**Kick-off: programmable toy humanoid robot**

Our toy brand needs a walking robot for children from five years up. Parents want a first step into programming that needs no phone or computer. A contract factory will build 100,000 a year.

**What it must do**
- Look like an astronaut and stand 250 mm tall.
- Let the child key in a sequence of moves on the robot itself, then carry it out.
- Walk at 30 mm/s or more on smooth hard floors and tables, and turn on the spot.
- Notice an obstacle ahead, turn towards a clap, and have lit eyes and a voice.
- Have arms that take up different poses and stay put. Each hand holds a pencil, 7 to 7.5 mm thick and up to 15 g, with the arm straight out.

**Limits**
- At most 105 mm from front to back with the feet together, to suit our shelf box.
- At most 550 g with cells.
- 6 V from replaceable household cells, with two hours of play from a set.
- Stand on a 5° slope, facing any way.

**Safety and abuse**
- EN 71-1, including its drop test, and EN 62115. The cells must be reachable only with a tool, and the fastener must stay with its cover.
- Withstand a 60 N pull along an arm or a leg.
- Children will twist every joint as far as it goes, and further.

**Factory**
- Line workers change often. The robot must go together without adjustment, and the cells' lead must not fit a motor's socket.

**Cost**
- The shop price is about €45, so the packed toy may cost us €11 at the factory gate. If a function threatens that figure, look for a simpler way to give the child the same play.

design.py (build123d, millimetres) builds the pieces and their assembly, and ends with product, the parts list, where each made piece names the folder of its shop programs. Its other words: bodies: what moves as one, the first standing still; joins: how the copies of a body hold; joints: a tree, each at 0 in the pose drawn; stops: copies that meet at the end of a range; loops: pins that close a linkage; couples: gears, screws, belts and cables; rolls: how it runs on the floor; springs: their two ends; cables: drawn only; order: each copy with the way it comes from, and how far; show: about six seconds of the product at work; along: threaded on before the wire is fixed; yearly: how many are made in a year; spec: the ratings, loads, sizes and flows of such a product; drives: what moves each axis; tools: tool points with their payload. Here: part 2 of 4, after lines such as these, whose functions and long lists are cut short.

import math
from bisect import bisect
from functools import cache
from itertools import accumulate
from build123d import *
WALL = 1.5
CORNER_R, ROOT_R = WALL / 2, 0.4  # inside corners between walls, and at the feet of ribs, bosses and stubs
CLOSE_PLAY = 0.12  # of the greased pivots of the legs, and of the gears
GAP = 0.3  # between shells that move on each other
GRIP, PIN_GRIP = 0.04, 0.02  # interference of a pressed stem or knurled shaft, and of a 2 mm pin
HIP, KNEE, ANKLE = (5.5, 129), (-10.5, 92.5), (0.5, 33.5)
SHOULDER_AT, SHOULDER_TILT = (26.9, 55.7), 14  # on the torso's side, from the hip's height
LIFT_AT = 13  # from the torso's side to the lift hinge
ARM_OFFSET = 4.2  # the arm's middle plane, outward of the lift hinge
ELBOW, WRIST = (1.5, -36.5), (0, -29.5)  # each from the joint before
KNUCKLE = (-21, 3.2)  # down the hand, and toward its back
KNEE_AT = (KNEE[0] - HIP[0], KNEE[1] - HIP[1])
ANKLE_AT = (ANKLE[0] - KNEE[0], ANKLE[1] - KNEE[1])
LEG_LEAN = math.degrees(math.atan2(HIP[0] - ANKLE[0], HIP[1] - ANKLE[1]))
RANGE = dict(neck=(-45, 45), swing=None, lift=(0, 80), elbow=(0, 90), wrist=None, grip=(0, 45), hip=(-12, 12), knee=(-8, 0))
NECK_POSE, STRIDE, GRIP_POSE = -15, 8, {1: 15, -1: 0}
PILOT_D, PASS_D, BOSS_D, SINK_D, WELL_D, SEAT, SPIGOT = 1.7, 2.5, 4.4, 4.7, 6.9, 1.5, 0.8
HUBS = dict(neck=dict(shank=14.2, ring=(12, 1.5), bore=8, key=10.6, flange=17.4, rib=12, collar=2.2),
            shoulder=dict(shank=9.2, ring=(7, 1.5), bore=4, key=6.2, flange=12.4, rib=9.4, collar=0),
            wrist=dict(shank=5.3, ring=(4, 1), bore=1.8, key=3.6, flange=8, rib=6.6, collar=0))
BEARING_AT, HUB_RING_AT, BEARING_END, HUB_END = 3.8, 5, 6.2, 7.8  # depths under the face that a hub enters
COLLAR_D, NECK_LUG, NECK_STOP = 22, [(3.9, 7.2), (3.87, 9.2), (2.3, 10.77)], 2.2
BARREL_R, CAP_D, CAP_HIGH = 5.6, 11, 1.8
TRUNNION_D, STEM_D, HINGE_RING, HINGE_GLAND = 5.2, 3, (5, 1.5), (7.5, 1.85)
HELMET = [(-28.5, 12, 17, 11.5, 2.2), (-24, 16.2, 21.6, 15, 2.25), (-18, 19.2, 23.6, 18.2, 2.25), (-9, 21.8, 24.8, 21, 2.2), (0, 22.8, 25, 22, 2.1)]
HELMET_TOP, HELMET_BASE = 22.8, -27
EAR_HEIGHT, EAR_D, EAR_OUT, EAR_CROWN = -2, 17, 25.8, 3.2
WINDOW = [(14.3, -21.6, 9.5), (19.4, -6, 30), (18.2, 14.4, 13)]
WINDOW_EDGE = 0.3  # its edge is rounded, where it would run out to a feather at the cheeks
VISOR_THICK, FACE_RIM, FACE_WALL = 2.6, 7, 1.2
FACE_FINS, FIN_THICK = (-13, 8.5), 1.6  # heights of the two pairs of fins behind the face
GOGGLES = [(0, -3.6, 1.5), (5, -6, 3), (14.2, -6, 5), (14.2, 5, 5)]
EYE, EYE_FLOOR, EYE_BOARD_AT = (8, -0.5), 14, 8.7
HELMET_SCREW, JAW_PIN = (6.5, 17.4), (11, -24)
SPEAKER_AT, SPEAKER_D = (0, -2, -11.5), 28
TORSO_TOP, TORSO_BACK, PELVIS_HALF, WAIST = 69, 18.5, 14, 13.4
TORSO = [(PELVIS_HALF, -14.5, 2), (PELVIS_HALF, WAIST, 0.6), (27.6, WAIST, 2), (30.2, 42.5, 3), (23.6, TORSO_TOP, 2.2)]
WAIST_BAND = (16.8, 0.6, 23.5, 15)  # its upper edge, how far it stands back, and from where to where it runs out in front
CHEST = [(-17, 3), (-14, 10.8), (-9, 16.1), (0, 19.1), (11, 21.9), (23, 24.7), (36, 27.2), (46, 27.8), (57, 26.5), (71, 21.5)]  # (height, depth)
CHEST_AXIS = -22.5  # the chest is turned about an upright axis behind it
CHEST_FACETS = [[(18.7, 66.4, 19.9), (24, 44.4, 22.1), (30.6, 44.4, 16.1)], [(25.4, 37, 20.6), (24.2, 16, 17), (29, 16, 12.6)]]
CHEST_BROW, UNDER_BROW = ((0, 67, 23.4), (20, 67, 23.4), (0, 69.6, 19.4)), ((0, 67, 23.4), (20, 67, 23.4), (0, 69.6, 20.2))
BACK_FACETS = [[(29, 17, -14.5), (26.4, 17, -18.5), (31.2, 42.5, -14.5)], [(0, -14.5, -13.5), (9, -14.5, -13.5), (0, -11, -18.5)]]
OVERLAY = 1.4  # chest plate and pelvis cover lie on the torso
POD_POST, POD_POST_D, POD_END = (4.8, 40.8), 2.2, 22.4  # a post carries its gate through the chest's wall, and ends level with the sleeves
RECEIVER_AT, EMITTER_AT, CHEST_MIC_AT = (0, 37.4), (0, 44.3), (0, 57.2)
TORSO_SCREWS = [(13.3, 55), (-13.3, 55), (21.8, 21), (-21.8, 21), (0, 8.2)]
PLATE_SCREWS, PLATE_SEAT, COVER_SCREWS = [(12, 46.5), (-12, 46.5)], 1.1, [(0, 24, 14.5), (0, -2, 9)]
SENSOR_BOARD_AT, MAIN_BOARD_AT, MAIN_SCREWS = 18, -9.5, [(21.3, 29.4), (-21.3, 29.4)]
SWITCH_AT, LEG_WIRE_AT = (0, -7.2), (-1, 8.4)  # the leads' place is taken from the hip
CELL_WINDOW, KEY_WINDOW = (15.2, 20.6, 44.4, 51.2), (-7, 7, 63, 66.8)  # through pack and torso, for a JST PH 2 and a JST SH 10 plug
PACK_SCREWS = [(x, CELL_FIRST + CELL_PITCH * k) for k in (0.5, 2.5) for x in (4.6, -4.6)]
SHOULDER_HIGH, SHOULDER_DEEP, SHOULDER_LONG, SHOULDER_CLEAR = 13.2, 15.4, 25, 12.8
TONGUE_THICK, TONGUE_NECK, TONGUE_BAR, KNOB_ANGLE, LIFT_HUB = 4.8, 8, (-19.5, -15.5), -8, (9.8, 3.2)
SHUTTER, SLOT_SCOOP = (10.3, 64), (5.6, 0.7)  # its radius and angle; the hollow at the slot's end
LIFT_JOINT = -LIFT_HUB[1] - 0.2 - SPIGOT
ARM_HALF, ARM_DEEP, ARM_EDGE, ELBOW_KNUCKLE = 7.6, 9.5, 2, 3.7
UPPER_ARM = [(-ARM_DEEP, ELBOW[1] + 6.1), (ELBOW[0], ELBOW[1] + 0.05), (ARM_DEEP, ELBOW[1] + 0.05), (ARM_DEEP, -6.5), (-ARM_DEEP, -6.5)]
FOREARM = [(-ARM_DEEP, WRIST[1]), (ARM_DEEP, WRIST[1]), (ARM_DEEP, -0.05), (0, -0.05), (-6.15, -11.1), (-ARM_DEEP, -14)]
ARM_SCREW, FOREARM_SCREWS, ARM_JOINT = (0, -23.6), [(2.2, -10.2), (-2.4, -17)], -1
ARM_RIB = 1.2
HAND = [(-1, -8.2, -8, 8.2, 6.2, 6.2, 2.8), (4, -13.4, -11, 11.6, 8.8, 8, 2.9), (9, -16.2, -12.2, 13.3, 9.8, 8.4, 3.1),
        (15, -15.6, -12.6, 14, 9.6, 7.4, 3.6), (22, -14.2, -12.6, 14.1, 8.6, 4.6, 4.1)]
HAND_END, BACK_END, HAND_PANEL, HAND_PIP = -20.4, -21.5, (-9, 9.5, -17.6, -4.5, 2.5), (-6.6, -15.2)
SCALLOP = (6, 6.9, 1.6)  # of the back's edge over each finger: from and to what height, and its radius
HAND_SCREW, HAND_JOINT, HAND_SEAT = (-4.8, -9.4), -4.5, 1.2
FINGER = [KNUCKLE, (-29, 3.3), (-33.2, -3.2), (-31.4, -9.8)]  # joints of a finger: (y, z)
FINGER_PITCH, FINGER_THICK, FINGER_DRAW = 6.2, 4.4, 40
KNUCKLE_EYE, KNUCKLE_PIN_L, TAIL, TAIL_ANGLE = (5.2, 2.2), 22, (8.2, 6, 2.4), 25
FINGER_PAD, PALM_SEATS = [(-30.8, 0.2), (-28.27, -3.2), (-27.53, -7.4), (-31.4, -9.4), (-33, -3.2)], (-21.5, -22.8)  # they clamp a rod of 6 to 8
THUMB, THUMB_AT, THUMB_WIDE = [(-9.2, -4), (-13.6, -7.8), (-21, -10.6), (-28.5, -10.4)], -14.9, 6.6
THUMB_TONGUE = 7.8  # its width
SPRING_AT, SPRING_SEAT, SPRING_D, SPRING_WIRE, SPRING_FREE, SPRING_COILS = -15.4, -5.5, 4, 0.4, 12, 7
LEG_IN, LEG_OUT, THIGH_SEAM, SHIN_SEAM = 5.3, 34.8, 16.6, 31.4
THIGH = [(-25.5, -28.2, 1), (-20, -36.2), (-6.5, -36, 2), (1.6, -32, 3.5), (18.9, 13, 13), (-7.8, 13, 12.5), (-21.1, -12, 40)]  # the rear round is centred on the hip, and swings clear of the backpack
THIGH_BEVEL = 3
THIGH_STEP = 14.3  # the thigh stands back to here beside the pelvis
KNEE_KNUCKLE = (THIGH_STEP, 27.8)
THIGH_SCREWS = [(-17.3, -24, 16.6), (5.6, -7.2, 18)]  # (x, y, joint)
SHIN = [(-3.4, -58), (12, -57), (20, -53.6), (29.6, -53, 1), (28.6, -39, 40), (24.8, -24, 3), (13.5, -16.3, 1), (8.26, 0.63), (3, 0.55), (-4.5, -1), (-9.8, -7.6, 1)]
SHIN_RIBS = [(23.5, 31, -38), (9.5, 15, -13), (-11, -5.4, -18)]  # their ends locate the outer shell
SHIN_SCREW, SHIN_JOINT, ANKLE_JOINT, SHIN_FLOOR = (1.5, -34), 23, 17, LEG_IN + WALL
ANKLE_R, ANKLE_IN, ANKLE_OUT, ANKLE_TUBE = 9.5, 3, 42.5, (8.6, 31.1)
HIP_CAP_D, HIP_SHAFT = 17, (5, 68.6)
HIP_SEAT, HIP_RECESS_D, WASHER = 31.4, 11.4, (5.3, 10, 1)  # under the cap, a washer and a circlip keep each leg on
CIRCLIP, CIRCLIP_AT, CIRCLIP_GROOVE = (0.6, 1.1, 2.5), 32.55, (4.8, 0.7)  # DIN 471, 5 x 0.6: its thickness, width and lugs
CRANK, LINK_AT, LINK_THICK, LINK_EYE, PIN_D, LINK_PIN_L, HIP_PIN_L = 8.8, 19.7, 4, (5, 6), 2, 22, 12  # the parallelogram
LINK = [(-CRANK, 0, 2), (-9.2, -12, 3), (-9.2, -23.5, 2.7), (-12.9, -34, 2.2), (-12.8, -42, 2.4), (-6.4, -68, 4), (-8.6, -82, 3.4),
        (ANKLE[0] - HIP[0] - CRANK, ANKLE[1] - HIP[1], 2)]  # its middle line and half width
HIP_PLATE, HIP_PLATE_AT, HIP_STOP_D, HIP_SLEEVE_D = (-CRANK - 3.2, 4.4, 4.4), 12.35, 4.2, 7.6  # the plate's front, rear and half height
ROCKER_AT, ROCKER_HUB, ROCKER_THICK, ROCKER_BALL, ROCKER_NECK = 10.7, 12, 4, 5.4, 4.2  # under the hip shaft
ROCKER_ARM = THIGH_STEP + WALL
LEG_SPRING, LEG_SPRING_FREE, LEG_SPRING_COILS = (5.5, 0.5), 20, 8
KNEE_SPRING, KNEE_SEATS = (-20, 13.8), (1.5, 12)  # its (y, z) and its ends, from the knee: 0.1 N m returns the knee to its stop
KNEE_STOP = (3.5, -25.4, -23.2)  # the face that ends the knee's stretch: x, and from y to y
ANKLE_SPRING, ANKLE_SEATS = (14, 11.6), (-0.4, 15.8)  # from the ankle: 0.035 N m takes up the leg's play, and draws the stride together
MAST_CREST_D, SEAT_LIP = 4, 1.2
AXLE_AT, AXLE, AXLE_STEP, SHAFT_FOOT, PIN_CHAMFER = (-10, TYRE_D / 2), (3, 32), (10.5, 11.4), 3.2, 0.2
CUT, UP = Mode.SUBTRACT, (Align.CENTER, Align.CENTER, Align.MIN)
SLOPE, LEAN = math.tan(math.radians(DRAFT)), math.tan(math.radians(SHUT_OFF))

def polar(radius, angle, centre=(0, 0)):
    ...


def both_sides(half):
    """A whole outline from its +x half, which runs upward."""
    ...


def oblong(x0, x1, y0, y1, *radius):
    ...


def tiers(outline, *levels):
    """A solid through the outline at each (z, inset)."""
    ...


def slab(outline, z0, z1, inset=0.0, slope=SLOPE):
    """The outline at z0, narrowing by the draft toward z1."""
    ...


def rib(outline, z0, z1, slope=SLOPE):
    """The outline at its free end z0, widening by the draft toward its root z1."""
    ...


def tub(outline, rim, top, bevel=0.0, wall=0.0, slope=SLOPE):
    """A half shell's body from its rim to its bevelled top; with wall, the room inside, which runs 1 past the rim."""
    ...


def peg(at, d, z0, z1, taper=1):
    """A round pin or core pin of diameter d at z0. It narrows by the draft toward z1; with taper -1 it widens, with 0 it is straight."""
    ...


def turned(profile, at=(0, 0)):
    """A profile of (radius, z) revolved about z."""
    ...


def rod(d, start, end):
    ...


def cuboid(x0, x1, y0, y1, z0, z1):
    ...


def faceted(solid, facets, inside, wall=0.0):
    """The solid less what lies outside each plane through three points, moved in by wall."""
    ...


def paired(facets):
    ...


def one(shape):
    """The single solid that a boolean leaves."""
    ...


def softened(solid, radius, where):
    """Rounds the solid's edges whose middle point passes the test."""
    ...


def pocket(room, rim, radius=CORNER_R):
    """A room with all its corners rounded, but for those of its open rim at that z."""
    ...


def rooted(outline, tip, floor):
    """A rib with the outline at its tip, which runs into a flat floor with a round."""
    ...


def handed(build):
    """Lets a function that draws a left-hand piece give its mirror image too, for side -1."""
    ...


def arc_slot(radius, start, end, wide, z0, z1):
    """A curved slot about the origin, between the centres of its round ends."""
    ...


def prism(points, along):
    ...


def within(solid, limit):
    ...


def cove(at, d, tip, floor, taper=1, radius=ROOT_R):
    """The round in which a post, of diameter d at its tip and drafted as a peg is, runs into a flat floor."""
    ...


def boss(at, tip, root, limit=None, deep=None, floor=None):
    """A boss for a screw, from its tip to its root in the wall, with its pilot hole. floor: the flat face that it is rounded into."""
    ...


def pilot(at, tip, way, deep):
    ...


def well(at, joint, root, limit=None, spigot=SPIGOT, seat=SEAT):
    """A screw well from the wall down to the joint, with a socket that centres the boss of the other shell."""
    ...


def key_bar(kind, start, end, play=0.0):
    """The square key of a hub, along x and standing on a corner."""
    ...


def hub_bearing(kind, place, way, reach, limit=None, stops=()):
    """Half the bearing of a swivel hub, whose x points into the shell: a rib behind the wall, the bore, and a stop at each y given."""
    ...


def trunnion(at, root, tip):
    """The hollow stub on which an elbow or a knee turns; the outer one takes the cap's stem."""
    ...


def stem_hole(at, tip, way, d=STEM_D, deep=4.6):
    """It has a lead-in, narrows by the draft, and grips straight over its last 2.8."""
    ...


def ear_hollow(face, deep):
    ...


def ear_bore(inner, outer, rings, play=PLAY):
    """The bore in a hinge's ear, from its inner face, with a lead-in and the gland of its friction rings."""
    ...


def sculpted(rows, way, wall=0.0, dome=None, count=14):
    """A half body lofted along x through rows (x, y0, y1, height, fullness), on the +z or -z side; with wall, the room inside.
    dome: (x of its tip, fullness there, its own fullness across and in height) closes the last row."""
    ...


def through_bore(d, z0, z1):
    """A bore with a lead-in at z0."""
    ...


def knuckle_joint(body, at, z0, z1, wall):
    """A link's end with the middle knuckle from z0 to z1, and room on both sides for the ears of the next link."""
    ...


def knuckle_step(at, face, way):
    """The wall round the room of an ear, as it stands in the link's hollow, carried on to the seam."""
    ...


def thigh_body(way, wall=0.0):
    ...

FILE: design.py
def thigh_rooms():
    """The hollow of the outer shell: deep as far as the step over the knee's ear, and shallow in the knuckle."""
    rim, step = THIGH_SEAM - 1, KNEE_KNUCKLE[1] - WALL
    near = lambda p: math.dist((p.X, p.Y), KNEE_AT) < BARREL_R + GAP + WALL
    room = tub([corner[:2] for corner in THIGH[:4]] + THIGH[4:], THIGH_SEAM, LEG_OUT, THIGH_BEVEL, WALL, 1.6 * SLOPE)
    deep = pocket(room.cut(knuckle_step(KNEE_AT, KNEE_KNUCKLE[1], 1)), rim)
    shallow = within(room, peg(KNEE_AT, 2 * (BARREL_R + GAP + WALL + 1.3), rim - 1, step, 0))
    return [deep, softened(shallow, CORNER_R, lambda p: p.Z > step - 0.01 and near(p)), pocket(peg(KNEE_AT, 2 * (BARREL_R - WALL), rim, step), rim)]


def knee_mouth(way):
    """The knuckle is open below for the link and the leads."""
    x, y = KNEE_AT
    return slab(oblong(x - 3.6, x + 6.4, y - 8, y + 3.5), THIGH_SEAM - way, KNEE_KNUCKLE[way > 0] - way * (WALL + 0.1))


def hip_seat():
    r, recess = (HIP_SHAFT[0] + CLOSE_PLAY) / 2, HIP_RECESS_D / 2
    seat = turned([(0, 25), (r + 0.5, 25), (r + 0.5, 26), (r, 26.6), (r, 28.6), (r + 0.04, HIP_SEAT), (recess, HIP_SEAT), (recess + 0.1, 40), (0, 40)])
    return softened(seat, recess - WASHER[1] / 2 - 0.1, lambda p: abs(p.Z - HIP_SEAT) < 0.01 and math.hypot(p.X, p.Y) > recess - 0.1)


@handed
def make_thigh_outer():
    with BuildPart() as shell:
        add(thigh_body(1))
        for room in thigh_rooms():
            add(room, mode=CUT)
        add(knee_mouth(1), mode=CUT)
        r, floor = HIP_RECESS_D / 2 + WALL, LEG_OUT - WALL
        hub = turned([(0, 26), (4.2, 26), (4.3, HIP_SEAT - 2.6), (r - 0.1, HIP_SEAT - 1.6), (r, LEG_OUT - 0.7), (0, LEG_OUT - 0.7)])  # on the hip shaft
        add([softened(hub, CORNER_R, lambda p: abs(p.Z - HIP_SEAT + 2.6) < 0.01), cove((0, 0), 2 * (r - 0.1), HIP_SEAT - 1.6, floor, 1.9, CORNER_R)])
        for web in (oblong(-15, -3.6, -0.6, 0.6), oblong(-CRANK - 0.8, 0.4 - CRANK, -3, 3.4)):  # they keep the link and its pin in
            add(within(rooted(web, LINK_AT + LINK_EYE[1] / 2 + GAP, floor), thigh_body(1, 0.7)))
        add(hip_seat(), mode=CUT)
        for *at, joint in THIGH_SCREWS:
            boss(at, joint, LEG_OUT - 0.7, floor=floor)
        trunnion(KNEE_AT, KNEE_KNUCKLE[1], LEG_OUT + 0.1)
    return shell.part


def ball_slot(grow=0.0):
    half = (ROCKER_BALL + CLOSE_PLAY) / 2 + grow
    return oblong(-half, half, -ROCKER_AT - ROCKER_THICK / 2 - 1 - grow, -ROCKER_AT + ROCKER_THICK / 2 + 0.6 + grow, 0.8 + grow)


def hip_slots():
    """The ends of the first, against the hip plate's boss, are the hip's stops. The leads are laid into the second through its slit.
    The last takes the rocker's ball."""
    spare, wire = math.degrees(0.15 / CRANK), math.degrees(math.atan2(LEG_WIRE_AT[1], LEG_WIRE_AT[0]))
    (low, high), reach = (-LEG_LEAN + limit for limit in RANGE["hip"]), math.hypot(*LEG_WIRE_AT)
    return [arc_slot(CRANK, 180 + low + spare, 180 + high - spare, HIP_STOP_D + 0.3, 13, 17), arc_slot(reach, wire + low, wire + high, 2.8, 13, 17),
            Rot(0, 0, wire - LEG_LEAN) * cuboid(reach, 15, -0.6, 0.6, 13, 17),
            Rot(0, 0, -LEG_LEAN) * tiers(ball_slot(), (THIGH_STEP, -0.45), (THIGH_STEP + 0.5, 0), (19, -0.05))]


def knee_tail():
    """From the knee, it reaches down into the shin: the seat of the knee's spring, and the stop of its stretch."""
    (y, z), x, (stop, low, high), half = KNEE_SPRING, KNEE_SEATS[0], KNEE_STOP, LEG_SPRING[0] / 2 + 0.35
    top = y + half + SEAT_LIP
    seat = [(x - 3.2, low, 1.5), (stop, low), (stop, high), (x, high), (x, y + half), (stop, y + half), (stop, top), (x - 3.2, top)]
    blade = [(x - 3.6, y - half), (x - 0.2, y - half), (x - 0.2, top - 0.6), (stop - 0.4, top - 0.6), (5.4, -1), (3, 3), (-3, 3), (-4, -4)]
    return [slab(seat, THIGH_SEAM, z - half), slab(blade, THIGH_SEAM, KNEE_KNUCKLE[0])]


@handed
def make_thigh_inner():
    with BuildPart() as shell:
        add(thigh_body(-1))
        add(thigh_body(-1, WALL), mode=CUT)
        add(knee_mouth(-1), mode=CUT)
        add(peg((0, 0), 8.2, 19, THIGH_STEP + 0.7, -1))
        add(Rot(0, 0, -LEG_LEAN) * rib(ball_slot(WALL), 17.4, THIGH_STEP + 0.7))
        add([Pos(*KNEE_AT) * part for part in knee_tail()])
        for (*at, joint), face in zip(THIGH_SCREWS, (LEG_IN, THIGH_STEP)):
            well(at, joint, face + 0.7)
        add(stem_hole((0, 0), THIGH_STEP, -1, HIP_SHAFT[0] + GRIP + CLOSE_PLAY, 4.7), mode=CUT)
        add(hip_slots(), mode=CUT)
        trunnion(KNEE_AT, KNEE_KNUCKLE[0], LEG_IN + 4)
    return shell.part


@cache
def shin_body(way, wall=0.0, opened=False):
    """The robot's weight sets the thigh down on its upper edge, behind the knee. With opened, the room runs out at the knee and at the ankle."""
    outline = [(-2.5, -65), (30.3, -65), *SHIN[4:7], (7.1, 4.4), (-0.1, 4.4), (*SHIN[-1][:2], 3)] if opened else SHIN
    return tub(outline, SHIN_SEAM, LEG_OUT, 2.6, wall) if way > 0 else tub(outline, SHIN_SEAM, LEG_IN, 0.8, wall)


@handed
def make_shin_outer():
    ear = KNEE_KNUCKLE[1] + GAP
    with BuildPart() as shell:
        add(shin_body(1))
        add(shin_body(1, WALL, True), mode=CUT)
        add([peg((0, 0), 2 * BARREL_R, SHIN_SEAM, z) for z in (ear, LEG_OUT)])
        ear_bore(ear, LEG_OUT, 0, CLOSE_PLAY)
        add(peg(ANKLE_AT, 2 * ANKLE_R, SHIN_SEAM, LEG_OUT))
        add(peg(ANKLE_AT, WELL_D + 0.1, 24.5, SHIN_SEAM + 0.5, -1))  # stub in the foot's tube
        boss(ANKLE_AT, ANKLE_JOINT, 25.5, deep=7)
        add([stem_hole(ANKLE_AT, LEG_OUT, 1, 4.4), peg(ANKLE_AT, 3.9, LEG_OUT, 26)], mode=CUT)
        well(SHIN_SCREW, SHIN_JOINT, LEG_OUT - 0.7)
        (y, z), x = ANKLE_SPRING, ANKLE_SEATS[1]
        add(Pos(*ANKLE_AT) * rib(oblong(x - 8, x - 3, y - 0.5, y + 0.5), z + LEG_SPRING[0] / 2 + GAP, LEG_OUT - 0.7))  # keeps the ankle's spring down
    return shell.part


def ankle_ring():
    return turned([(5.2, ANKLE_IN - 1), (7.7, ANKLE_IN - 1), (7.4, ANKLE_IN + 3.4), (5.5, ANKLE_IN + 3.4)], ANKLE_AT)


def spring_seat(x, y, z, lips):
    """The rear seat of a spring that lies along x: a back, two lips that reach forward, and a rib under the spring."""
    half = LEG_SPRING[0] / 2 + 0.15
    return [rooted(oblong(x + 0.06, x + WALL, y - half - 0.5, y + half + 0.5), z + half, SHIN_FLOOR), rooted(oblong(x - 5, x + 0.5, y - 0.55, y + 0.55), z - half + 0.05, SHIN_FLOOR),
            *(rooted(oblong(x - lips, x + 12, *sorted((y + s * half, y + s * (half + SEAT_LIP)))), z + half, SHIN_FLOOR) for s in (1, -1))]


def knee_stop():
    """The rib that the thigh's tail meets."""
    x, low, high = KNEE_STOP
    a, b = (Vector(x, y).rotate(Axis.Z, -RANGE["knee"][0]) for y in (low, high - 0.6))
    return rooted([(a.X, a.Y), (26, a.Y), (26, b.Y), (b.X, b.Y)], KNEE_SPRING[1] + LEG_SPRING[0] / 2 + 0.15, SHIN_FLOOR)


def shin_room():
    """The hollow of the inner shell, rounded into its floor and round its tall ribs."""
    rim = SHIN_SEAM + 1
    room = softened(shin_body(-1, WALL, True), CORNER_R, lambda p: p.Z < SHIN_FLOOR + 0.01 and ANKLE_AT[1] - 3 < p.Y < 3.5)
    ribs = [rib(oblong(x0, x1, y - 0.55, y + 0.55), rim + 0.2, LEG_IN) for x0, x1, y in SHIN_RIBS]
    ribbed = one(room.cut(*ribs))
    sides = [face for face in ribbed.faces() if abs(face.normal_at().Y) > 0.999 and any(abs(face.center().Y - y) < 1 for *_, y in SHIN_RIBS)]
    ends = [edge for face in ribbed.faces() if abs(face.normal_at().X) > 0.999 and face.area < 40 for edge in face.edges()]
    return one(ribbed.fillet(ROOT_R, [edge for face in sides for edge in face.edges() if edge not in ends and (edge @ 0.5).Z < rim - 0.01]))


@handed
def make_shin_inner():
    ear = KNEE_KNUCKLE[0] - GAP
    with BuildPart() as shell:
        add(shin_body(-1))
        add(shin_room(), mode=CUT)
        add(peg((0, 0), 2 * (BARREL_R + GAP), ear, SHIN_SEAM + 1, -1), mode=CUT)
        add(slab(oblong(4, 10, 0.2, 3), SHIN_SEAM + 1, THIGH_SEAM + 1), mode=CUT)  # the thigh slides in over this
        add(peg((0, 0), 2 * BARREL_R, ear, LEG_IN))
        add([within(rooted(web, ear, SHIN_FLOOR), shin_body(-1, 0.6)) for web in (oblong(3.6, 12, -3.4, -1.9), oblong(1.4, 2.6, -13, -4))])  # brace the ear
        seats = spring_seat(KNEE_SEATS[1], *KNEE_SPRING, 4) + [Pos(*ANKLE_AT) * part for part in spring_seat(ANKLE_SEATS[1], *ANKLE_SPRING, 4)]
        add([within(part, shin_body(-1, 0.6)) for part in (*seats, knee_stop())])
        ear_bore(ear, LEG_IN, 0, CLOSE_PLAY)
        add(ear_hollow(LEG_IN, 3.2), mode=CUT)
        add(peg(ANKLE_AT, 2 * ANKLE_R, ANKLE_TUBE[0] - GAP, ANKLE_IN))
        add(ankle_ring(), mode=CUT)
        well(ANKLE_AT, ANKLE_JOINT, ANKLE_IN + 4)
        add(cove(ANKLE_AT, WELL_D, ANKLE_JOINT + SPIGOT, ANKLE_TUBE[0] - GAP))
        boss(SHIN_SCREW, SHIN_JOINT, LEG_IN + 0.7, floor=SHIN_FLOOR)
        room = one(shin_body(-1, 0.9).split(Plane.XY.offset(SHIN_SEAM), Keep.BOTTOM).fuse(shin_body(1, WALL + 0.1)))
        add([within(rib(oblong(x0, x1, y - 0.55, y + 0.55), SHIN_SEAM + 1.2, LEG_IN), room) for x0, x1, y in SHIN_RIBS])
    return shell.part


def domed(d, rim, crown):
    """The head of a joint cap, standing on z = 0."""
    arc = Edge.make_tangent_arc((0.5, 0, crown), (1, 0, 0), (d / 2 - rim * 0.03, 0, rim))
    return Solid.revolve(Face(Wire([arc, *Wire.make_polygon([arc @ 0, (0, 0, crown), (0, 0, 0), (d / 2, 0, 0), arc @ 1], close=False).edges()])), 360, Axis.Z)


def stem(d, length, top=0.2):
    return turned([(0, top), (d / 2, top), (d / 2, 0.4 - length), (d / 2 - 0.35, -length), (0, -length)])


@cache
def make_joint_cap():
    """For elbows and knees; it is bonded, so that a child can't pull it off."""
    with BuildPart() as cap:
        add(domed(CAP_D, 0.9, CAP_HIGH))
        add(stem(STEM_D - 0.1, 4.2))
    return cap.part


@cache
def make_hip_cap():
    """It is bonded to the thigh over the circlip, and carries no load."""
    r = HIP_RECESS_D / 2 - 0.05
    with BuildPart() as cap:
        add(domed(HIP_CAP_D, 0.9, 2))
        add(turned([(r - 1.2, 0.2), (r, 0.2), (r, -1), (r - 0.3, -1.4), (r - 1.15, -1.4)]))
    return cap.part


@cache
def make_ankle_cap():
    r, high = ANKLE_R - GAP, ANKLE_OUT - LEG_OUT  # the gate's stub on its rim clears the foot
    with BuildPart() as cap:
        add(domed(2 * r, high - 2, high))
        fillet(cap.edges().filter_by(GeomType.CIRCLE).filter_by(lambda e: abs(e.center().Z - high + 2) < 0.01), 0.8)
        add(domed(2 * (r - WALL), high - 3.1, high - WALL), mode=CUT)
        add(stem(4.3, 4.2))
        add(peg((0, 0), 4.3, 0, high - 1, -1))
        add(peg((0, 0), 2.2, -4.2, high - 2), mode=CUT)
    return cap.part


@cache
def make_leg_link():
    """With the leg it forms a parallelogram that keeps the torso parallel to the foot. The ankle's spring keeps it taut, so its eyes are set in by their play."""
    edge = lambda s: [(x + s * half, y) + (12,) * (0 < k < len(LINK) - 1) for k, (x, y, half) in enumerate(LINK)]
    with BuildPart() as link:
        add([slab(edge(-1) + edge(1)[::-1], 0, z) for z in (LINK_THICK / 2, -LINK_THICK / 2)])
        with Locations(*[(x, y + s * CLOSE_PLAY / 2) for (x, y, _), s in ((LINK[0], -1), (LINK[-1], 1))]):
            Cylinder(LINK_EYE[0] / 2, LINK_EYE[1])
            Cylinder((PIN_D + CLOSE_PLAY) / 2, LINK_EYE[1], mode=CUT)
        chamfer(link.edges().filter_by(GeomType.CIRCLE).filter_by(lambda e: e.radius < PIN_D), 0.3)
    return link.part


def hip_plate_half(x):
    """Its half height: it is widest at the torso's seam, and its edges lean as those of its window do."""
    _, rear, half = HIP_PLATE
    return half + (rear + HIP[0] - abs(x + HIP[0])) * LEAN


def hip_plate_outline(grow=0.0):
    front, rear, half = HIP_PLATE
    lower = [(front - grow, -hip_plate_half(front) - grow, 0.8), (-HIP[0], -hip_plate_half(-HIP[0]) - grow), (rear + grow, -half - grow, half + grow - 0.2)]
    return lower + [(x, -y, *radius) for x, y, *radius in reversed(lower)]


@cache
def make_hip_plate():
    """It goes onto the hip shaft with its leg, and then into the side of the pelvis; the two plates' sleeves meet in the middle.
    Its boss carries the link's upper pin through the thigh's slot."""
    tip, r = LINK_AT - LINK_EYE[1] / 2 - 0.2 - HIP_PLATE_AT, (HIP_SHAFT[0] + 0.06) / 2
    with BuildPart() as plate:
        add(slab(hip_plate_outline(1.4), 0, -1.7))
        add(slab(hip_plate_outline(), 0, WALL + 0.25))
        add([peg((0, 0), HIP_SLEEVE_D, 0.05 - HIP_PLATE_AT, -1, -1), peg((-CRANK, 0), HIP_STOP_D, WALL, tip, 0), peg((-CRANK, 0), HIP_STOP_D, -1, -2.8)])
        add(turned([(0, -HIP_PLATE_AT), (r + 0.5, -HIP_PLATE_AT), (r + 0.2, 0.5 - HIP_PLATE_AT), (r + 0.1, -2), (r, -1.2), (r, 2), (0, 2)]), mode=CUT)
        add(stem_hole((-CRANK, 0), tip, 1, PIN_D, tip + 1.7), mode=CUT)
    return plate.part


@cache
def make_rocker():
    """It turns on its round middle in the floor of the pelvis. As one thigh swings forward it swings the other back, which keeps the torso between the feet."""
    r, neck = ROCKER_HUB / 2, ROCKER_ARM - 1.6
    with BuildPart() as rocker:
        with BuildSketch():
            Circle(r)
            Polygon(*both_sides([polar(r - 0.05, -45), (neck, -ROCKER_NECK / 2), (neck, ROCKER_NECK / 2), polar(r - 0.05, 45)]), align=None)
        extrude(amount=ROCKER_THICK / 2, both=True)
        add([within(Pos(x, 0) * Solid.make_sphere(ROCKER_BALL / 2), cuboid(-20, 20, -5, 5, -ROCKER_THICK / 2, ROCKER_THICK / 2)) for x in (ROCKER_ARM, -ROCKER_ARM)])
    return rocker.part


def hip_grooves():
    """Where each of the circlips' grooves begins and ends, along the shaft."""
    middle, wide = HIP_SHAFT[1] / 2, CIRCLIP_GROOVE[1]
    return [sorted(middle + s * (CIRCLIP_AT + CIRCLIP[0] - back) for back in (0, wide)) for s in (-1, 1)]


@cache
def make_hip_shaft():
    d, length = HIP_SHAFT
    with BuildPart() as shaft:
        Cylinder(d / 2, length, align=UP)
        chamfer(shaft.edges().filter_by(GeomType.CIRCLE), 2 * PIN_CHAMFER)
        add([turned(oblong(CIRCLIP_GROOVE[0] / 2, d, *groove)) for groove in hip_grooves()], mode=CUT)
    return shaft.part


def ankle_crest(stride):
    """Where the ankle's spring meets the foot's mast, from the ankle in the shin's frame."""
    centre = Vector(ANKLE_SEATS[0] - MAST_CREST_D / 2, ANKLE_SPRING[0]).rotate(Axis.Z, stride - LEG_LEAN)
    return round(centre.X + MAST_CREST_D / 2, 2)


@cache
def make_spring(d, wire, fitted):
    with BuildPart() as spring:
        Cylinder(d / 2, fitted, align=UP)
        Cylinder(d / 2 - wire, fitted, align=UP, mode=CUT)
    return spring.part


def make_knee_spring():
    return make_spring(*LEG_SPRING, KNEE_SEATS[1] - KNEE_SEATS[0])


def make_ankle_spring(side):
    """The knee's spring again, as long as the stride leaves it."""
    return make_spring(*LEG_SPRING, ANKLE_SEATS[1] - ankle_crest(side * STRIDE))


# ---------------------------------------------------------------- hubs, shoulders, arms and hands


@cache
def make_hub(kind):
    """A spool along x: keyed in the link that turns, it runs in the link at +x. The neck's has a lug for its stops."""
    hub = HUBS[kind]
    shank, flange, (root, cord), start = hub["shank"] / 2, hub["flange"] / 2, hub["ring"], -hub["collar"] - 0.15
    mid, back = HUB_RING_AT, start - WALL - 0.3
    collar = [(start + 0.25, COLLAR_D / 2), (-0.2, COLLAR_D / 2), (-0.1, shank)] if hub["collar"] else [(start + 0.02 * shank, shank)]
    with BuildPart() as spool:
        with BuildSketch():
            Polygon((start, 0), *collar, (mid - 0.65 * cord, shank), (mid - 0.6 * cord, root / 2), (mid + 0.6 * cord, root / 2), (mid + 0.65 * cord, shank),
                    (BEARING_END + 0.2, shank), (BEARING_END + 0.25, flange), (HUB_END - 0.02 * flange, flange), (HUB_END, 0), align=None)
            Polygon((back - 1.4, 0), (back - 1.4 + 0.02 * flange, flange - 0.6), (back - 0.02 * flange, flange - 0.6), (back, 0), align=None)
        revolve(axis=Axis.X)
        add(key_bar(kind, back - 0.5, start + 0.5))
        if kind == "neck":
            add(prism([(BEARING_END + 0.3, y, z) for y, z in both_sides(NECK_LUG)], (HUB_END - BEARING_END - 0.5, 0, 0)))
        add(hub_bore(kind), mode=CUT)
    return spool.part


def hub_bore(kind):
    return Rot(0, 90, 0) * peg((0, 0), HUBS[kind]["bore"], -7, 30, -0.75)


@cache
def shoulder_body(way, wall=0.0):
    rows = [(x, -SHOULDER_HIGH, SHOULDER_HIGH, SHOULDER_DEEP, 3.2) for x in (-1.5, 0.5)]
    return within(sculpted(rows, way, wall, (SHOULDER_LONG, 3.1, 2.7, 4), 18), tub(oblong(0.25, 40, -30, 30), -way * 0.5, way * 30, wall=wall))


def lift_slot(way, grow=0.0):
    """The tongue runs in it; its ends are the stops of the lift."""
    x, end = LIFT_AT + ARM_OFFSET - TONGUE_NECK / 2 - 0.05 - grow, KNOB_ANGLE + RANGE["lift"][1] + 5 * grow
    outline = [(x, -20), (35, -20), (35, 20), polar(21, end, (LIFT_AT, 0)), polar(7, end, (LIFT_AT, 0)), (x, -7)]
    return slab(outline, -way, way * (TONGUE_THICK / 2 + 0.15 + grow))


def slot_scoop():
    """A shallow round hollow at the slot's upper end."""
    (wide, deep), angle = SLOT_SCOOP, KNOB_ANGLE + RANGE["lift"][1] + 6
    r = (wide**2 / 4 + deep**2) / (2 * deep)
    return Pos(*polar(12.2 + r - deep, angle, (LIFT_AT, 0))) * Solid.make_sphere(r)


def shoulder_half(way):
    add(shoulder_body(way))
    add(shoulder_body(way, WALL), mode=CUT)
    add([lift_slot(way), slot_scoop()], mode=CUT)
    add(key_bar("shoulder", -1, WALL + 0.6, 0.15), mode=CUT)


@handed
def make_shoulder_front():
    end = LIFT_HUB[1] + 0.2
    with BuildPart() as shell:
        shoulder_half(1)
        post = [(0, LIFT_JOINT), (BOSS_D / 2, LIFT_JOINT), (BOSS_D / 2, 0.2 - end), (TRUNNION_D / 2 - 0.06, 0.6 - end), (TRUNNION_D / 2, end), (2.75, 16), (0, 16)]
        ribs = [Pos(LIFT_AT, 0) * rib(oblong(-x, x, -y, y), end, 16) for x, y in ((4.6, 0.6), (0.6, 4.6))]
        add(turned(post, (LIFT_AT, 0)).fuse(*ribs).cut(cuboid(0, 30, -9, 9, 8, 20).cut(shoulder_body(1, 0.7))))  # the lift hinge's pin
        add(pilot((LIFT_AT, 0), LIFT_JOINT, 1, 16.5), mode=CUT)
    return shell.part


@handed
def make_shoulder_back():
    with BuildPart() as shell:
        shoulder_half(-1)
        well((LIFT_AT, 0), LIFT_JOINT, -20, shoulder_body(-1, 0.7))
    return shell.part


@cache
def make_lift_tongue():
    """Turns on the shoulder's pin, fills its slot, and is held by its cross bar in the upper arm."""
    inner, outer, reach, (r, end) = ARM_OFFSET - TONGUE_NECK / 2, ARM_OFFSET + TONGUE_NECK / 2, ARM_HALF - WALL - 0.15, SHUTTER
    with BuildPart() as tongue:
        with BuildSketch() as outline:
            with BuildLine():
                rim = ThreePointArc((outer, -math.sqrt(12**2 - outer**2)), polar(12, -34), polar(12, KNOB_ANGLE - 14))
                knob = ThreePointArc(rim @ 1, polar(13.3, KNOB_ANGLE - 6), polar(12.6, KNOB_ANGLE))
                Line(knob @ 1, polar(r, KNOB_ANGLE))
                shutter = ThreePointArc(polar(r, KNOB_ANGLE), polar(r, end / 2), polar(r, end))
                Polyline(shutter @ 1, (inner, 0), (inner, TONGUE_BAR[1]), (ARM_OFFSET - reach, TONGUE_BAR[1]), (ARM_OFFSET - reach, TONGUE_BAR[0]),
                         (ARM_OFFSET + reach, TONGUE_BAR[0]), (ARM_OFFSET + reach, TONGUE_BAR[1]), (outer, TONGUE_BAR[1]), rim @ 0)
            make_face()
            fillet([v for v in outline.vertices() if abs(v.Y - TONGUE_BAR[1]) < 0.01 and abs(v.X - ARM_OFFSET) < reach - 0.1], 0.6)
        extrude(amount=TONGUE_THICK / 2, both=True)
        chamfer([e for e in tongue.edges() if (p := e @ 0.5).Y < TONGUE_BAR[0] + 0.01 or p.Y < TONGUE_BAR[1] + 0.01 and abs(p.X - ARM_OFFSET) > reach - 0.01], 0.3)  # leads the bar into its box
        add([peg((0, 0), LIFT_HUB[0], 0, way * LIFT_HUB[1]) for way in (1, -1)])
        ear_bore(LIFT_HUB[1], -LIFT_HUB[1], 1)
        add([arc_slot(r - 3, -20, end - 24, 2.6, way * 1.2, way * 3) for way in (1, -1)], mode=CUT)  # cored out
    return tongue.part


def arm_body(outline, way, wall=0.0):
    solid = tub(outline, 0, way * ARM_HALF, wall=wall)
    return solid if wall >= WALL / 2 else softened(solid, ARM_EDGE - wall, lambda p: abs(p.Z) > ARM_HALF - 0.5 and abs(p.X) > ARM_DEEP - 0.5)


@cache
def upper_arm_body(way, wall=0.0):
    barrel = peg(ELBOW, 2 * (BARREL_R - wall), -way * bool(wall), way * (ELBOW_KNUCKLE - wall))
    return one(knuckle_joint(arm_body(UPPER_ARM, way, wall), ELBOW, -ELBOW_KNUCKLE, ELBOW_KNUCKLE, wall).fuse(barrel))


def shoulder_room():
    return rod(2 * SHOULDER_CLEAR, (-15, 0, -ARM_OFFSET), (15, 0, -ARM_OFFSET)).fuse(prism([(-15, -SHOULDER_CLEAR + 0.2, -2), (-15, -SHOULDER_CLEAR - 0.6, -10), (-15, 0, -10)], (30, 0, 0)))


def upper_arm_half(way):
    """The ribs between its pockets box the tongue in."""
    x, (low, high), rim, floor = TONGUE_THICK / 2 + 0.14, TONGUE_BAR, -way, way * (ARM_HALF - WALL)
    sides = [oblong(*sorted((s * (x + ARM_RIB), s * (ARM_DEEP - WALL))), *span) for s in (1, -1) for span in ((low - 0.14, high + 0.14), (high + 0.14 + ARM_RIB, 0))]
    lower = UPPER_ARM[:3] + [(s * ARM_DEEP, low - 0.14 - ARM_RIB + WALL) for s in (1, -1)]
    rooms = [*(slab(outline, rim, floor) for outline in (*sides, oblong(-x, x, high + 0.14 + ARM_RIB, 0))),
             slab(lower, rim, floor, WALL).cut(knuckle_step(ELBOW, way * ELBOW_KNUCKLE, way)),
             slab(lower, rim, way * (ELBOW_KNUCKLE - WALL), WALL), peg(ELBOW, 2 * (BARREL_R - WALL), rim, way * (ELBOW_KNUCKLE - WALL))]
    add(upper_arm_body(way))
    for room in rooms:
        add(pocket(room, rim), mode=CUT)
    add(softened(slab(oblong(-x, x, low - 0.14, high + 0.14), rim, floor), ROOT_R, lambda p: abs(p.Z - floor) < 0.01 or p.Y < low and way * p.Z > 0), mode=CUT)
    add(slab(oblong(-x, x, high - 1, high + 3), rim, way * (TONGUE_NECK / 2 + 0.65)), mode=CUT)
    add(shoulder_room(), mode=CUT)


@handed
def make_upper_arm_outer():
    with BuildPart() as shell:
        upper_arm_half(1)
        add(rib(oblong(-1.2, 1.2, ARM_SCREW[1], TONGUE_BAR[0] - 1), 0, ARM_HALF - 0.7))  # ties the boss to the tongue's box
        boss(ARM_SCREW, ARM_JOINT, ARM_HALF - 0.7, floor=ARM_HALF - WALL)
        trunnion(ELBOW, ELBOW_KNUCKLE, ARM_HALF + 0.1)
    return shell.part


@handed
def make_upper_arm_inner():
    with BuildPart() as shell:
        upper_arm_half(-1)
        well(ARM_SCREW, ARM_JOINT, 0.7 - ARM_HALF)
        add(cove(ARM_SCREW, WELL_D, ARM_JOINT + SPIGOT, WALL - ARM_HALF))
        trunnion(ELBOW, -ELBOW_KNUCKLE, 1.8 - ARM_HALF)
    return shell.part


def forearm_half(way):
    ear = way * (ELBOW_KNUCKLE + GAP)
    add(arm_body(FOREARM, way))
    add(arm_body(FOREARM, way, WALL), mode=CUT)
    add(peg((0, 0), 2 * (BARREL_R + GAP), ear, -way, -1), mode=CUT)
    add(peg((0, 0), 2 * BARREL_R, ear, way * ARM_HALF))
    ear_bore(ear, way * ARM_HALF, max(way, 0))
    hub_bearing("wrist", Pos(*WRIST) * Rot(0, 0, 90), way, ARM_HALF - 0.7)


@handed
def make_forearm_outer():
    with BuildPart() as shell:
        forearm_half(1)
        for at in FOREARM_SCREWS:
            boss(at, ARM_JOINT, ARM_HALF - 0.7)
    return shell.part


@handed
def make_forearm_inner():
    with BuildPart() as shell:
        forearm_half(-1)
        add(ear_hollow(-ARM_HALF, 1.6), mode=CUT)
        for at in FOREARM_SCREWS:
            well(at, ARM_JOINT, 0.7 - ARM_HALF)
    return shell.part

@cache
def hand_body(way, wall=0.0, room=False):
    """The back overhangs the thumb and the knuckles."""
    rows = [(y, palm_edge if way < 0 else min(edge + 2, palm_edge) if room and y < -HAND_END else edge, rear, back if way > 0 else palm, n) for y, edge, palm_edge, rear, back, palm, n in HAND]
    ends = tub(oblong(-30, 30, BACK_END - 0.3 * wall * room if way > 0 else HAND_END, -0.25), -way * 0.5, way * 30, wall=max(wall, 0))
    return within(sculpted(rows, way, wall, count=7).rotate(Axis.Z, -90), ends)


def hand_half(way):
    add(hand_body(way))
    add(hand_body(way, WALL, True), mode=CUT)
    add(Rot(0, 0, -90) * key_bar("wrist", -1, WALL + 0.6, 0.12), mode=CUT)


def finger_way():
    """The opening in the end of the hand's back, with an arch over each finger."""
    (low, high, r), half, lean = SCALLOP, FINGER_PITCH / 2 + 0.15, 0.1
    tops = [corner for k in range(4) for corner in (((1.5 - k) * FINGER_PITCH + half - 1, high, r), ((1.5 - k) * FINGER_PITCH - half + 1, high, r), ((1 - k) * FINGER_PITCH, low))][1:-2]
    edge = 1.5 * FINGER_PITCH + half
    outline = [(-edge - lean, -1), (edge + lean, -1), (edge, high, 2.6), *tops, (-edge, high, 2.6)]
    return Pos(0, HAND_END + 0.9) * Rot(90, 0, 0) * tiers(outline, (0, 0), (4, 0))


def on_tail(shape, opened=0):
    """From the tail's own frame, in which it lies along y from the knuckle."""
    return Pos(0, *KNUCKLE) * Rot(TAIL_ANGLE - opened, 0, 0) * shape


@handed
def make_hand_back():
    x, y = HAND_SCREW
    with BuildPart() as shell:
        hand_half(1)
        add(finger_way(), mode=CUT)
        add(within(slab(oblong(*HAND_PANEL), 5, 15), hand_body(1, -0.4)).cut(hand_body(1, 0.7)))
        add(within(peg(HAND_PIP, 2.4, 9, 12), hand_body(1, -0.7)))
        add(within(rib(oblong(x - 3.6, x + 3.6, y - 0.6, y + 0.6), 0, 12), hand_body(1, 0.7)))  # holds the thumb's tongue down
        boss(HAND_SCREW, HAND_JOINT, 12, hand_body(1, 0.7).fuse(cuboid(x - 3, x + 3, y - 3, y + 3, HAND_JOINT, 1)), 12)
        stop = within(rib(oblong(-1.6, 1.6, SPRING_AT - 1.2, SPRING_AT + 0.2), 5, 12), hand_body(1, 0.7))  # of the shut fingers
        add(stop.cut(on_tail(cuboid(-5, 5, 0, 12, -5, TAIL[2] / 2 + 0.02))))
    return shell.part


def thumb_notch():
    """Where the thumb's tongue passes the palm's wall."""
    y, half = HAND_SCREW[1], THUMB_TONGUE / 2 + 0.1
    return slab(oblong(-18, -7.6, y - half, y + half), 0.1, HAND_JOINT)


def knuckle_hole(d, way, inner, outer):
    """Along the knuckle's axis on the way side, with a lead-in at its outer end."""
    return Pos(0, *KNUCKLE) * Rot(0, 90 * way, 0) * through_bore(d, outer, inner)


def eye_hole(way):
    return knuckle_hole(PIN_D - PIN_GRIP, way, FINGER_PITCH - KNUCKLE_EYE[1] / 2 - 0.2, FINGER_PITCH + KNUCKLE_EYE[1] / 2)


@handed
def make_palm():
    (y, z), half, skin = KNUCKLE, KNUCKLE_EYE[1] / 2, hand_body(-1, 0.7)
    with BuildPart() as shell:
        hand_half(-1)
        add(thumb_notch(), mode=CUT)
        well(HAND_SCREW, HAND_JOINT, -12, skin, 0, HAND_SEAT)
        for x, seat in zip((-FINGER_PITCH, FINGER_PITCH), PALM_SEATS):  # the two closed eyes of the knuckle's pin, and under them the seats of a rod
            add(rod(KNUCKLE_EYE[0], (x - half + 0.05, y, z), (x + half - 0.05, y, z)))
            add(slab(oblong(x - half, x + half, HAND_END + 0.05, y + 4), -4.4, z))
            add(within(slab(oblong(x - half - 0.1, x + half + 0.1, HAND_END, y + 4.1), -9, -4.2), skin))
            add(slab(oblong(x - half + 0.06, x + half - 0.06, seat - 0.06, HAND_END + 0.6), z - 1.45, -4.7))
        add([eye_hole(way) for way in (1, -1)], mode=CUT)
        cup = peg((0, SPRING_AT), SPRING_D + 2.2, 2, -9, -1).fuse(rib(oblong(-1.6, 1.6, HAND_END + 1, SPRING_AT), 0, -9))  # the spring's cup; its rim stops the open fingers
        add(within(cup, skin.fuse(cuboid(-5, 5, HAND_END + 0.8, -10, -1, 3))).cut(on_tail(cuboid(-5, 5, 0, 12, -TAIL[2] / 2 - 0.02, 9), RANGE["grip"][1])))
        add(peg((0, SPRING_AT), SPRING_D + 0.25, SPRING_SEAT, 3, -1), mode=CUT)
    return shell.part


def phalanx(a, b, wide, thick, over):
    """A rounded segment between two joints (y, z), wide along x."""
    a, b = Vector(0, *a), Vector(0, *b)
    bar = cuboid(-wide / 2, wide / 2, -thick / 2, thick / 2, -over[0], (b - a).length + over[1])
    return Plane(a, x_dir=(1, 0, 0), z_dir=b - a) * one(bar.fillet(min(wide, thick) / 2 - 0.15, bar.edges()))


def finger_hole(way):
    return knuckle_hole(PIN_D + CLOSE_PLAY, way, 0, 2 * FINGER_PITCH - 0.07)


@cache
def make_fingers():
    """Four fingers in one, on a steel pin, with a tail for the spring."""
    (y, z), slot, (long, wide, thick) = KNUCKLE, KNUCKLE_EYE[1] / 2 + 0.15, TAIL
    line = [Vector(0, *joint) for joint in FINGER]
    with BuildPart() as fingers:
        with Locations(*[((k - 1.5) * FINGER_PITCH, 0, 0) for k in range(4)]):
            for k, (a, b) in enumerate(zip(FINGER, FINGER[1:])):
                add(phalanx(a, b, FINGER_PITCH - 0.15 - 0.15 * k, FINGER_THICK - 0.1 * k, (1.7 if k == 0 else 0.9, 1.7 if k == 2 else 0.9)))
        across = lambda s: [p + s * Vector(1, 0, 0).cross((line[min(k + 1, 3)] - line[max(k - 1, 0)]).normalized()) - Vector(1.5 * FINGER_PITCH) for k, p in enumerate(line)]
        add(prism(across(1.1) + across(-1.1)[::-1], (3 * FINGER_PITCH, 0, 0)))  # web between the fingers
        add(within(prism([(-2, *at) for at in FINGER_PAD], (4, 0, 0)), Pos(0, y, z) * Rot(FINGER_DRAW, 0, 0) * slab(oblong(-1.3, 1.3, -20, 0), 6, -8)))
        add(rod(FINGER_THICK + 0.2, (0.9 - 2 * FINGER_PITCH, y, z), (2 * FINGER_PITCH - 0.9, y, z)))  # barrel round the pin
        add([rod(KNUCKLE_EYE[0] + 0.6, (x - slot, y, z), (x + slot, y, z)) for x in (-FINGER_PITCH, FINGER_PITCH)], mode=CUT)
        add(on_tail(cuboid(-wide / 2, wide / 2, 0.4, long, -thick / 2, thick / 2)))
        add(on_tail(turned([(0, -thick / 2 - 1.2), (0.7, -thick / 2 - 1.2), (1.3, -thick / 2), (0, -thick / 2)], (0, SPRING_AT - y + 0.3))))
        add([finger_hole(way) for way in (1, -1)], mode=CUT)
    return fingers.part


THUMB_PLACE = Pos(THUMB_AT, 0, 0) * Rot(0, 90, 0)  # the thumb's own frame in the hand's


def thumb_hole():
    return THUMB_PLACE.inverse() * peg(HAND_SCREW, BOSS_D + 0.15, HAND_JOINT - 0.1, 20, -1)


@handed
def make_thumb():
    """Its tongue reaches into the hand, where the boss of the hand's screw passes through it."""
    (x, y), half = HAND_SCREW, THUMB_TONGUE / 2
    with BuildPart() as thumb:
        for k, (a, b) in enumerate(zip(THUMB, THUMB[1:])):
            add(Rot(0, -90, 0) * phalanx(a, b, FINGER_THICK - 0.1 * k, THUMB_WIDE - 0.5 * k, (2.6 if k == 0 else 0.9, 1.8 if k == 2 else 0.9)))
        end = peg(HAND_SCREW, 2 * half, -9, 3, 0).fuse(cuboid(-20, x, y - 9, y + 9, -9, 3))
        add(within(slab(oblong(0, -HAND_JOINT, y - half, y + half, 0.6), 0, x + half + 1 - THUMB_AT), THUMB_PLACE.inverse() * end))
        add(thumb_hole(), mode=CUT)
    return thumb.part


def finger_spring_top(opened):
    """The height at which the spring's rim meets the tail."""
    angle = math.radians(TAIL_ANGLE - opened)
    return KNUCKLE[1] + (SPRING_AT - KNUCKLE[0] - math.copysign(SPRING_D / 2, angle)) * math.tan(angle) - TAIL[2] / 2 / math.cos(angle)


def make_finger_spring(side):
    """Both hands have the same spring; the left one is pressed further, by the rod in the hand."""
    return make_spring(SPRING_D, SPRING_WIRE, round(finger_spring_top(GRIP_POSE[side]) - SPRING_SEAT, 2))


# ---------------------------------------------------------------- head


@cache
def helmet_body(way, wall=0.0):
    rows = [(y, -half, half, front if way > 0 else back, n) for y, half, front, back, n in HELMET]
    return within(sculpted(rows, way, wall, (HELMET_TOP, 2, 2, 2), 16).rotate(Axis.Z, 90), tub(oblong(-40, 40, HELMET_BASE, 40), -way * 0.5, way * 30, wall=min(wall, WALL)))


def ears(way, wall=0.0):
    r, x = EAR_D / 2 - wall, EAR_OUT - wall
    crown = Edge.make_three_point_arc((x, 0, 0), (x - EAR_CROWN * 0.25, r * 0.54, 0), (x - EAR_CROWN, r, 0))
    face = Face(Wire([crown, *Wire.make_polygon([crown @ 1, (17, r + 1), (17, 0), (x, 0)], close=False).edges()]))
    past = 4 * bool(wall)
    ear = Pos(0, EAR_HEIGHT) * Solid.revolve(face.rotate(Axis.X, -way * past), 180 + 2 * past, Axis((0, 0, 0), (way, 0, 0)))
    return [ear, ear.mirror(Plane.YZ)]


def window(inset=0.0):
    return slab(both_sides(WINDOW), 3, 30, inset - 0.25)


def mirrored(at):
    return [at, (-at[0], at[1])]


def neck_key():
    return Pos(0, HELMET_BASE) * Rot(0, 0, 90) * key_bar("neck", -1, WALL + 0.6, 0.15)


def helmet_half(way):
    add([helmet_body(way), *ears(way)])
    add([helmet_body(way, WALL), *ears(way, WALL)], mode=CUT)
    add(neck_key(), mode=CUT)
    add([within(peg(at, 4, 0, way * 20, -1), helmet_body(way, 0.7)) for at in mirrored(JAW_PIN)])


@cache
def make_helmet_front():
    with BuildPart() as shell:
        helmet_half(1)
        add(window(), mode=CUT)
        skin = shell.faces().sort_by(SortBy.AREA)[-1]
        fillet([edge for edge in skin.edges() if edge.center().Z > EAR_D / 2 + 1], WINDOW_EDGE)
        for at in mirrored(HELMET_SCREW):
            boss(at, 0, 20, helmet_body(1, 0.7), 8)
        add([stem_hole(at, 0, -1, 1.9, 3.4) for at in mirrored(JAW_PIN)], mode=CUT)
    return shell.part


def grille():
    """Sound holes in the back of the helmet."""
    spots = [SPEAKER_AT[:2]] + [polar(r, 360 * k / n, SPEAKER_AT[:2]) for r, n in ((4, 6), (8, 12)) for k in range(n)]
    return [peg(at, 2.2, -16, -25, -1) for at in spots]


def face_keys(z0, z1, grow=0.0):
    half = FIN_THICK / 2 + grow
    return [rib(oblong(*sorted((s * 14.2, s * (20 + 10 * grow))), y - half, y + half), z0, z1) for s in (1, -1) for y in FACE_FINS]


@cache
def make_helmet_back():
    at, z = SPEAKER_AT[:2], SPEAKER_AT[2]
    with BuildPart() as shell:
        helmet_half(-1)
        for screw in mirrored(HELMET_SCREW):
            well(screw, 0, -20, helmet_body(-1, 0.7), 0)
        add([Pos(*pin) * Rot(180, 0, 0) * stem(1.9, 3) for pin in mirrored(JAW_PIN)])
        r = SPEAKER_D / 2
        add(within(turned([(r + 0.15, z + 1.6), (r + 1.3, z + 1.6), (r + 1.6, -24), (r - 2, -24), (r - 1.7, z), (r + 0.1, z)], at), helmet_body(-1, 0.7)))  # speaker seat
        add(grille(), mode=CUT)
        room = helmet_body(-1, 0.7).split(Plane.XY, Keep.BOTTOM).fuse(helmet_body(1, WALL + 0.2))
        add([within(key, room) for key in face_keys(FACE_RIM + 1.5, -20)])  # hold the face against the visor
    return shell.part


def visor_tabs():
    return slab(oblong(-3.4, 3.4, WINDOW[0][1] - 1.6, WINDOW[-1][1] + 2), 5, 30)


def visor_room(less=0.0):
    """What lies behind the visor; the plane blunts its side edges."""
    return [helmet_body(1, VISOR_THICK - less), prism([(-30, -30, -1), (-30, 22, -1), (-30, 22, 8.8 + less), (-30, -30, 13.2 + less)], (60, 0, 0))]


@cache
def make_visor():
    with BuildPart() as visor:
        add(within(window(0.1), helmet_body(1)))
        add(within(visor_tabs(), helmet_body(1, WALL + 0.08)))
        add(visor_room(), mode=CUT)
    return visor.part


def face_ends(rim, inset):
    return slab(oblong(-30, 30, WINDOW[0][1] - 0.1, WINDOW[-1][1] + 0.2), rim, 30, inset)


def face_body(wall=0.0):
    """The room in it is open above and below."""
    return within(helmet_body(1, VISOR_THICK + 0.08 + wall), face_ends(FACE_RIM - 1, -5) if wall else face_ends(FACE_RIM, 0))


def goggles(grow=0.0):
    return tiers(both_sides(GOGGLES), (EYE_FLOOR - grow, 0.2 - grow), (30, -grow))


def nose():
    return peg((0, EYE[1]), BOSS_D, EYE_FLOOR - 0.5, EYE_FLOOR + 2.4)


@cache
def make_inner_face():
    """The dark mask behind the visor, with the hollow of the eyes."""
    with BuildPart() as face:
        add(face_body())
        add(face_body(FACE_WALL).cut(goggles(FACE_WALL)), mode=CUT)
        lining = face.faces().sort_by(SortBy.AREA)[-2]
        fillet(lining.inner_wires()[0].edges(), CORNER_R)
        add(pocket(goggles(), 30, FACE_WALL / 2).cut(nose()), mode=CUT)
        boss((0, EYE[1]), EYE_BOARD_AT, EYE_FLOOR - 0.6, deep=6.4, floor=EYE_FLOOR - FACE_WALL)
        add([peg(at, 5.1, EYE_FLOOR - 2, EYE_FLOOR + 1, 0) for at in mirrored(EYE)], mode=CUT)  # seats for 5 mm LEDs
        add(face_keys(FACE_RIM + 1.55, 5, 0.1), mode=CUT)
    return face.part


# ---------------------------------------------------------------- torso

NECK_PLACE = Pos(0, TORSO_TOP) * Rot(0, 0, -90)
SHOULDER_PLACES = {1: Pos(*SHOULDER_AT) * Rot(0, 0, 180 + SHOULDER_TILT), -1: Pos(-SHOULDER_AT[0], SHOULDER_AT[1]) * Rot(0, 0, -SHOULDER_TILT)}
ROCKER_TOP, ROCKER_FLOOR = ROCKER_THICK / 2 - ROCKER_AT, -ROCKER_THICK / 2 - ROCKER_AT


@cache
def chest_body(inset=0.0, brow=CHEST_BROW):
    curve = Edge.make_spline([(0, y, z) for y, z in CHEST])
    points = [curve @ (k / 12) + (curve % (k / 12)).cross(Vector(1, 0, 0)) * inset for k in range(13)]
    back = Wire.make_polygon([points[-1], (0, points[-1].Y + 6, points[-1].Z - 3), (0, points[-1].Y + 6, CHEST_AXIS + 5), (0, points[0].Y - 3, CHEST_AXIS + 5), points[0]], close=False)
    axis = Axis((0, 0, CHEST_AXIS), (0, 1, 0))
    solid = Solid.revolve(Face(Wire([Edge.make_spline(points), *back.edges()])).rotate(axis, -80), 160, axis)
    return faceted(solid, paired(CHEST_FACETS) + [brow], (0, 40, 0), inset)


@cache
def torso_body(way, wall=0.0):
    if way > 0:
        return within(tub(both_sides(TORSO), 0, 32, wall=wall), chest_body(OVERLAY + 0.1 + wall))
    return faceted(tub(both_sides(TORSO), 0, -TORSO_BACK, wall=wall), paired(BACK_FACETS[:1]) + BACK_FACETS[1:], (0, 40, -5), wall)


def waist_band(way):
    """It stands back along the sides, and runs out round the front corners."""
    top, back, corner, end = WAIST_BAND
    sides = [prism([(s * (27.9 - back), top, -way), (s * (27.4 - back), WAIST - 2, -way), (s * 30, WAIST - 2, -way), (s * 30, top, -way)], (-s * 0.3, 0.3, way * 25)) for s in (1, -1)]
    if way < 0:
        return sides
    front = one(rib([(end, WAIST - 0.4), (31, WAIST - 0.4), (31, top + 0.1), (corner, top + 0.1)], 8, 25).cut(chest_body(OVERLAY + 0.5)))
    return sides + [front, front.mirror(Plane.YZ)]


def pelvis_windows(way):
    """In both sides, widening toward the seam: for the hip plate and, in the back half, for the rocker's arm and the leg's leads."""
    end = HIP_PLATE[way < 0]
    half = hip_plate_half(end) + 0.06
    ways = [(-half, half, way * 0.05 - HIP[0] - end)]
    if way < 0:
        ways += [(ROCKER_FLOOR - 0.05, ROCKER_TOP + 0.05, -10.4), (LEG_WIRE_AT[1] - 1, LEG_WIRE_AT[1] + 1, -HIP[0] - LEG_WIRE_AT[0] - 1.4)]
    return [rib(oblong(*sorted((s * (PELVIS_HALF - WALL - 0.3), s * (PELVIS_HALF + 0.2))), y0, y1), z, -way, LEAN) for y0, y1, z in ways for s in (1, -1)]


def torso_half(way):
    add(torso_body(way))
    add(torso_body(way, WALL), mode=CUT)
    add(waist_band(way), mode=CUT)
    limit = torso_body(way, 0.7)
    aside = Vector(NECK_LUG[1]).rotate(Axis.Z, -RANGE["neck"][1]).X + 0.07
    hub_bearing("neck", NECK_PLACE, way, 32, limit, (aside, -aside) if way < 0 else ())
    for place in SHOULDER_PLACES.values():
        hub_bearing("shoulder", place, way, 32, limit)
    add(pelvis_windows(way), mode=CUT)
    for x in (1.7, -1.7):  # two ribs in each half are the rocker's cradle
        cradle = rib(oblong(x - 0.9, x + 0.9, ROCKER_FLOOR - 1.5, ROCKER_TOP - 0.9 * (way < 0)), 0 if way > 0 else -10, way * 32)
        add(within(cradle, limit).cut(rod(ROCKER_HUB + CLOSE_PLAY, (0, -20, -HIP[0]), (0, 0, -HIP[0]))))


def sensor_holes():
    return [peg(at, 6.2, 18, 32, 0) for at in (RECEIVER_AT, EMITTER_AT)] + [peg(CHEST_MIC_AT, 2, 18, 32, 0), peg(POD_POST, POD_POST_D + 0.5, 18, 32, 0)]


@cache
def make_torso_front():
    limit = torso_body(1, 0.7)
    with BuildPart() as shell:
        torso_half(1)
        for at in TORSO_SCREWS:
            boss(at, 0, 32, limit, 13)
        for at, joint, seat in [(at, SENSOR_BOARD_AT, PLATE_SEAT) for at in PLATE_SCREWS] + [(at, joint, SEAT) for *at, joint in COVER_SCREWS]:
            well(at, joint, 32, limit, 0, seat)  # the overlays' bosses stand in these
        add(within(peg(CHEST_MIC_AT, 8.4, SENSOR_BOARD_AT + 1, 32, -1), limit))  # sleeve round the microphone
        add(peg(CHEST_MIC_AT, 6.3, SENSOR_BOARD_AT, SENSOR_BOARD_AT + 3.4), mode=CUT)
        add(sensor_holes(), mode=CUT)
    return shell.part


def key_way():
    """The keys' plug comes in under the neck's bearing, which bridges it."""
    x0, x1, y0, y1 = KEY_WINDOW
    return slab(oblong(x0, x1, y0 - 3.5, y1, 0.8), -TORSO_BACK - 0.1, -11, slope=LEAN)


def back_holes():
    windows = [key_way(), rib(oblong(*CELL_WINDOW, 0.6), -20, -15), cuboid(-2.5, 2.5, SWITCH_AT[1] - 1.25, SWITCH_AT[1] + 1.25, -20, -16)]
    return windows + [pilot(at, -TORSO_BACK, 1, 6) for at in PACK_SCREWS]


@cache
def make_torso_back():
    floor = 0.7 - TORSO_BACK
    with BuildPart() as shell:
        torso_half(-1)
        for at in TORSO_SCREWS:
            well(at, 0, floor)
        for at in MAIN_SCREWS:
            boss(at, MAIN_BOARD_AT, floor)
        add([rib(oblong(x - 0.5, x + 0.5, 16.6, 22), MAIN_BOARD_AT, floor) for x in (12.8, -12.8)])  # back the board under the motors' sockets
        add([peg(at, BOSS_D, 7 - TORSO_BACK, floor, -1) for at in PACK_SCREWS])
        x, y = SWITCH_AT
        add(within(rib(oblong(-5.5, 5.5, y - 3.4, y + 3.4), -13, floor), torso_body(-1, 0.5)))  # pocket of the switch
        add(slab(oblong(-4.4, 4.4, y - 2.3, y + 2.3), -12, WALL - TORSO_BACK), mode=CUT)
        add(back_holes(), mode=CUT)
    return shell.part
